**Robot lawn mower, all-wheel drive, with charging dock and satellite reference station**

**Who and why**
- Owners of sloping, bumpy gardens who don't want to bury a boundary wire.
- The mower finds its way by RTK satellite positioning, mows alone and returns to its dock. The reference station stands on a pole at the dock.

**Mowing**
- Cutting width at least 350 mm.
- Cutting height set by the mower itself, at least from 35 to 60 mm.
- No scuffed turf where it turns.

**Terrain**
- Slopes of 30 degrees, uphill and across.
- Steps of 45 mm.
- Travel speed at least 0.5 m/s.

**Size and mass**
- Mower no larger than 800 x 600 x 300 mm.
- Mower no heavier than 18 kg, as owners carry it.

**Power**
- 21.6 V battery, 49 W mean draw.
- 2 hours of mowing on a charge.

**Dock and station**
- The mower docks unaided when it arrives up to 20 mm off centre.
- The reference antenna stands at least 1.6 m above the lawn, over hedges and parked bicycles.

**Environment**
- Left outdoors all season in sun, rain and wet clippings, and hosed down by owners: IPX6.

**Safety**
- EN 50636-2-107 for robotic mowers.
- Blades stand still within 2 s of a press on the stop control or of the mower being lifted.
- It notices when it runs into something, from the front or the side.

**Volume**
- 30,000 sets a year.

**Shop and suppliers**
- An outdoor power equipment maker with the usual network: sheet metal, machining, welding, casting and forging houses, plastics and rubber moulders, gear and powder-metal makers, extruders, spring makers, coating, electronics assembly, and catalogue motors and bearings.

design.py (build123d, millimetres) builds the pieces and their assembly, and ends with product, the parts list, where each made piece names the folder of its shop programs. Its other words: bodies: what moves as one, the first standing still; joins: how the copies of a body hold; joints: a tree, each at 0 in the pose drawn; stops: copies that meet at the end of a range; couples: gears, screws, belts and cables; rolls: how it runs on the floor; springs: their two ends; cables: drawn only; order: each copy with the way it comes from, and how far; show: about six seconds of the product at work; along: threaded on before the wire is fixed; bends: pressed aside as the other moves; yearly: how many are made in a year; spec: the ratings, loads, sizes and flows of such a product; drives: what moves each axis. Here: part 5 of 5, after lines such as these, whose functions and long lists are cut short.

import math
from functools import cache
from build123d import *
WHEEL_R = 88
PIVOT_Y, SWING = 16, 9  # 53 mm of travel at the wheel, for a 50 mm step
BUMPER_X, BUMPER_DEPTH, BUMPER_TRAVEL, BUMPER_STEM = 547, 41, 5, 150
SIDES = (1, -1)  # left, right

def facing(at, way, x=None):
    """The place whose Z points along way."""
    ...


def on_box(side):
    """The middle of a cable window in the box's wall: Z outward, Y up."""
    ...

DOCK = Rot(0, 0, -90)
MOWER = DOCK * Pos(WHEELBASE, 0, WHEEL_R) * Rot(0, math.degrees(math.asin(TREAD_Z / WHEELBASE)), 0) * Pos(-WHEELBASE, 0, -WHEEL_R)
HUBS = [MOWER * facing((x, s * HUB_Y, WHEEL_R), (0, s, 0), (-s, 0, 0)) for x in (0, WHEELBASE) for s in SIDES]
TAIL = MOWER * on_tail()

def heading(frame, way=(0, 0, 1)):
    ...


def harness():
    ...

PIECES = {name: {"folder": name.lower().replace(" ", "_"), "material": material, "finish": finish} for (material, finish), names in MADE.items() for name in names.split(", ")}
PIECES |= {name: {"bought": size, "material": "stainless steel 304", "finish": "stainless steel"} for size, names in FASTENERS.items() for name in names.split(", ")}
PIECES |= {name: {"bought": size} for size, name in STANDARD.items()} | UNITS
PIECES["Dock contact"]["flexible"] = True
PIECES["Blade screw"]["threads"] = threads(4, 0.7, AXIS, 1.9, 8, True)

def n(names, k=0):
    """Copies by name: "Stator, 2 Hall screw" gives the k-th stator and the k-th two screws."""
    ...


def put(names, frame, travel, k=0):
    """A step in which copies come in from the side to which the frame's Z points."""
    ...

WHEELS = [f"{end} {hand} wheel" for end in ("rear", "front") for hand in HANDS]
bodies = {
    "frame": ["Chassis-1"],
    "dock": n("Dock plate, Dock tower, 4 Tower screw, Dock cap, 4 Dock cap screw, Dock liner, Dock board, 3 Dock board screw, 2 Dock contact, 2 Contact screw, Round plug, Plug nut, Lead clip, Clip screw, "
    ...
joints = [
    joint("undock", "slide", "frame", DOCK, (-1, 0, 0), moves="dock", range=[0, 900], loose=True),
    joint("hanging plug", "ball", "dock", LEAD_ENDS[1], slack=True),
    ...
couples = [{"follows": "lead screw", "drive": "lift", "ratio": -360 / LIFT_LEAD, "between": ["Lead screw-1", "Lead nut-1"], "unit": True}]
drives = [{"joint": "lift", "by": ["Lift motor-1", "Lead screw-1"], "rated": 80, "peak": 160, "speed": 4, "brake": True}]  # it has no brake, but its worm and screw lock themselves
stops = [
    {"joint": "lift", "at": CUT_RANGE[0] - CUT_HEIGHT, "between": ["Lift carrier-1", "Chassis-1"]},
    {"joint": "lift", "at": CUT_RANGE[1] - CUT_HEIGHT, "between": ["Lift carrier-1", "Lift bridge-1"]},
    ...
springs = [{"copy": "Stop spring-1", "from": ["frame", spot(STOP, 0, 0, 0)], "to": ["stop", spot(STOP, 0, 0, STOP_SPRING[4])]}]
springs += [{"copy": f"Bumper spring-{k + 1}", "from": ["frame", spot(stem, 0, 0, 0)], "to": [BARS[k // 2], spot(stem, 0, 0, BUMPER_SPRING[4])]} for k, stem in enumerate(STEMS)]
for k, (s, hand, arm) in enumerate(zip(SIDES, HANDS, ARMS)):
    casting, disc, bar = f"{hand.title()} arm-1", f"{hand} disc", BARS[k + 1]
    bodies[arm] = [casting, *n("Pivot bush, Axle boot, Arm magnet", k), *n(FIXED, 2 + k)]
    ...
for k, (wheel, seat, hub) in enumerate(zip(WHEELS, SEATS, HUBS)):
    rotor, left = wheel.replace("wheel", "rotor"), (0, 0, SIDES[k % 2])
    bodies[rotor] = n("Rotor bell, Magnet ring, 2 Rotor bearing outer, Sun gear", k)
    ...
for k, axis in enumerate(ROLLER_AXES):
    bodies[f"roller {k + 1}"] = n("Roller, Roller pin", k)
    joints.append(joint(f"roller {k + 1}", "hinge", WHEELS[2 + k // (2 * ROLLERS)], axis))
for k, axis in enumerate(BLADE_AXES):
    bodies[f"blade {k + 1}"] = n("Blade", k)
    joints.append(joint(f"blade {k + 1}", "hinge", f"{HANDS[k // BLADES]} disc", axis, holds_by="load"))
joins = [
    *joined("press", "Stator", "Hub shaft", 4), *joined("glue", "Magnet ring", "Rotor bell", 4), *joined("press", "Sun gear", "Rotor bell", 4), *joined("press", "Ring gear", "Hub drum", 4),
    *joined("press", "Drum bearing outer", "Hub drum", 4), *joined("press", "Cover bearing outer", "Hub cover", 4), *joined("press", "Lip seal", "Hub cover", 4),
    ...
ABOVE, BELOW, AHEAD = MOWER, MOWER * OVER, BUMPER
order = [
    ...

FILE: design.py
    put(["@carrier"], ABOVE, 160), put("2 Lead nut screw", ABOVE, 20), put("Lift bridge", ABOVE, 10), put(["Bridge screw-1", "Bridge screw-2", "Hall switch-3"], ABOVE, 15),
    put("2 Bellows", BELOW, 100), put("2 Bellows ring", BELOW, 100), put("6 Bellows screw", BELOW, 100), put("2 Motor guard", BELOW, 60), put("6 Motor screw", BELOW, 40),
    put("2 Battery pad", ABOVE, 60), put("Battery", ABOVE, 60), put("2 Battery pad", ABOVE, 20, 1), put("Battery strap", ABOVE, 20), put("2 Strap screw", ABOVE, 20),
    put(["@tray"], ABOVE, 60), put("4 Tray screw", BELOW, 70), put(["@drive board"], ABOVE, 40), put("4 Spacer", ABOVE, 40), put(["@main board"], ABOVE, 30), put("4 Board screw", ABOVE, 20),
    *(put("Grommet", MOWER * on_box(s), 10, k) for k, s in enumerate(SIDES)),  # each board's leads are plugged as it goes in, with the shell lying beside the chassis
    put(["@inner cover"], ABOVE, 20), put("8 Lid screw", ABOVE, 20),
    put(["@shell"], ABOVE, 160), put("8 Shell screw", BELOW, 160), *(put("Suspension spring", HUBS[2 + k], 50, k) for k in (0, 1)),  # squeezed, and slipped in from the side
    *(step for k, wheel in enumerate(WHEELS) for step in (put([f"@{wheel}"], HUBS[k], 70), put("Clamp cap", BELOW, 20, k), put("4 Clamp screw", BELOW, 20, k))),
    put(["@bumper"], AHEAD, 90), put("2 Neck screw", BELOW, 20), put("Tail cover, Nose cover, Left rail, Right rail", BELOW, 70), put("7 Cover screw, 3 Nose screw, 6 Rail screw", BELOW, 70),
    put("2 Disc adapter", BELOW, 30), put("2 Adapter nut", BELOW, 20), put(["@disc 0", "@disc 1"], BELOW, 30), put("6 Disc screw", BELOW, 20), put("2 Comb", BELOW, 20), put("4 Comb screw", BELOW, 20),
    put(["@key", "USB cap-1"], TAIL, 15), put(["@dock"], DOCK * facing((0, 0, 0), (-1, 0, 0)), 400),
]


def mowing(distance, turns, seconds, **more):
    """So far out of the dock, with the discs turning against each other."""
    rear = dict.fromkeys(WHEELS[:2], round(math.degrees(distance / WHEEL_R)))
    return {"move": {"roll": distance, "undock": distance, **rear, "left disc": 360 * turns, "right disc": -360 * turns, **more}, "seconds": seconds}


product = {
    "name": "AWD robot lawn mower with dock and RTK station",
    "yearly": 30000,
    "pieces": PIECES,
    "bodies": bodies,
    "joins": joins,
    "joints": joints,
    "stops": stops,
    "couples": couples,
    "springs": springs,
    "bends": [["Keypad-1", "Stop cap-1"], ["Buffer-1", "Left arm-1"], ["Buffer-2", "Right arm-1"]],  # the cap's pins press the silicone mat down onto the stop switches, and the arms squeeze their buffers
    "drives": drives,
    "rolls": {"along": heading(DOCK, (1, 0, 0)), "wheels": [[WHEELS[2 + k], *n("16 Roller", k)] for k in (0, 1)]},
    # Rails. Pack 21.6 V, 15 A fuse: battery lead to the drive board, 10 A on the full slope. It feeds the hubs' bridges, and through a MOSFET those of cutters and lift.
    # 5 V 2 A from the drive board's converter, over the stacking header; 3.3 V on each board. Charge 25.2 V 3 A: supply plug, dock board,
    # contacts, charge plates, tail board, charge lead, main board, header, diode, pack. The dock switches on when it feels the main board's 24k load.
    # Station: 12 V 0.3 A through its hanging lead. The mains supplies of dock and station lie beyond their plugs, and are left out.
    # Each hub motor (limited to 3.7 A, for 5 N m) and cutter motor (5.5 A) has an 8 A three-phase bridge of 95 milliohms on the drive board and an eight-core lead:
    # three phases, and supply and signals of its Hall sensors. A hub's lead unplugs at its shaft. The six bridges lose 7 W at rated load, 3 W in the mean.
    # The lift motor (1 A) and its encoder share a lead to the drive board's H-bridge; its worm holds it.
    # Stop loop: from the drive board through the safety key's reed switch (tail lead) and the four normally closed stop switches (key board's lead) and back.
    # A press, a pulled key, a broken core or a controller in reset clears a latch. That makes the hubs' bridges short their phases at once, which brakes the wheels. The controller slows the discs,
    # and after 0.5 s their bridges short too, which halts them within a second; after 1.5 s the supply of cutters and lift is cut. A failed controller can't slow the discs first, so a bridge may trip and let its disc coast. The controller sets the latch again when the start key is pressed.
    # Without the safety key the converter stops too: the mower is off.
    # The key board's lead also carries keys, sonars, rain pins and side lamps, the tail lead infrared and USB. Antenna: coax.
    # The box's plugs have 4 ways for charging, 6 for switches, 8 for motors, 10 for the pack and 12 for key and tail board. The USB port has a TVS array.
    # Bumper, side bars and lift top: Hall switches on inputs of the main board.
    # Lift sensor: a linear Hall sensor over each front arm reads its swing; both are spliced into the bumper's lead. The controller takes off the droop
    # that the slope explains (the main board's inertial unit gives it), trims the cutting height by it, and stops the discs when an arm hangs further.
    # The leads to shell, bumper, arms and cutters have slack for their travel and for laying the shell aside, which isn't drawn
    "cables": harness(),
    "order": order,
    "show": [
        mowing(600, 0, 2), mowing(600, 2, 1, lift=-20), mowing(880, 8, 1.5), {"move": {"left arm": SWING, "bumper": BUMPER_TRAVEL}, "seconds": 0.5},
        {"move": {"left arm": 0, "right arm": SWING, "bumper": 0, "lift": 20}, "seconds": 1}, mowing(0, 10, 2, lift=0, **{"right arm": 0}),
    ],
    # The mower weighs 15 kg; dock, pole and station are estimated at 4 kg.
    # IPX6: the electronics box, battery and motors are sealed each by itself; the small boards under the shell are lacquered, with sealed switches and sockets or soldered leads
    "spec": {"grams": 19000, "volts": 21.6, "watts": 49, "run_hours": 2, "ip": 6},
}
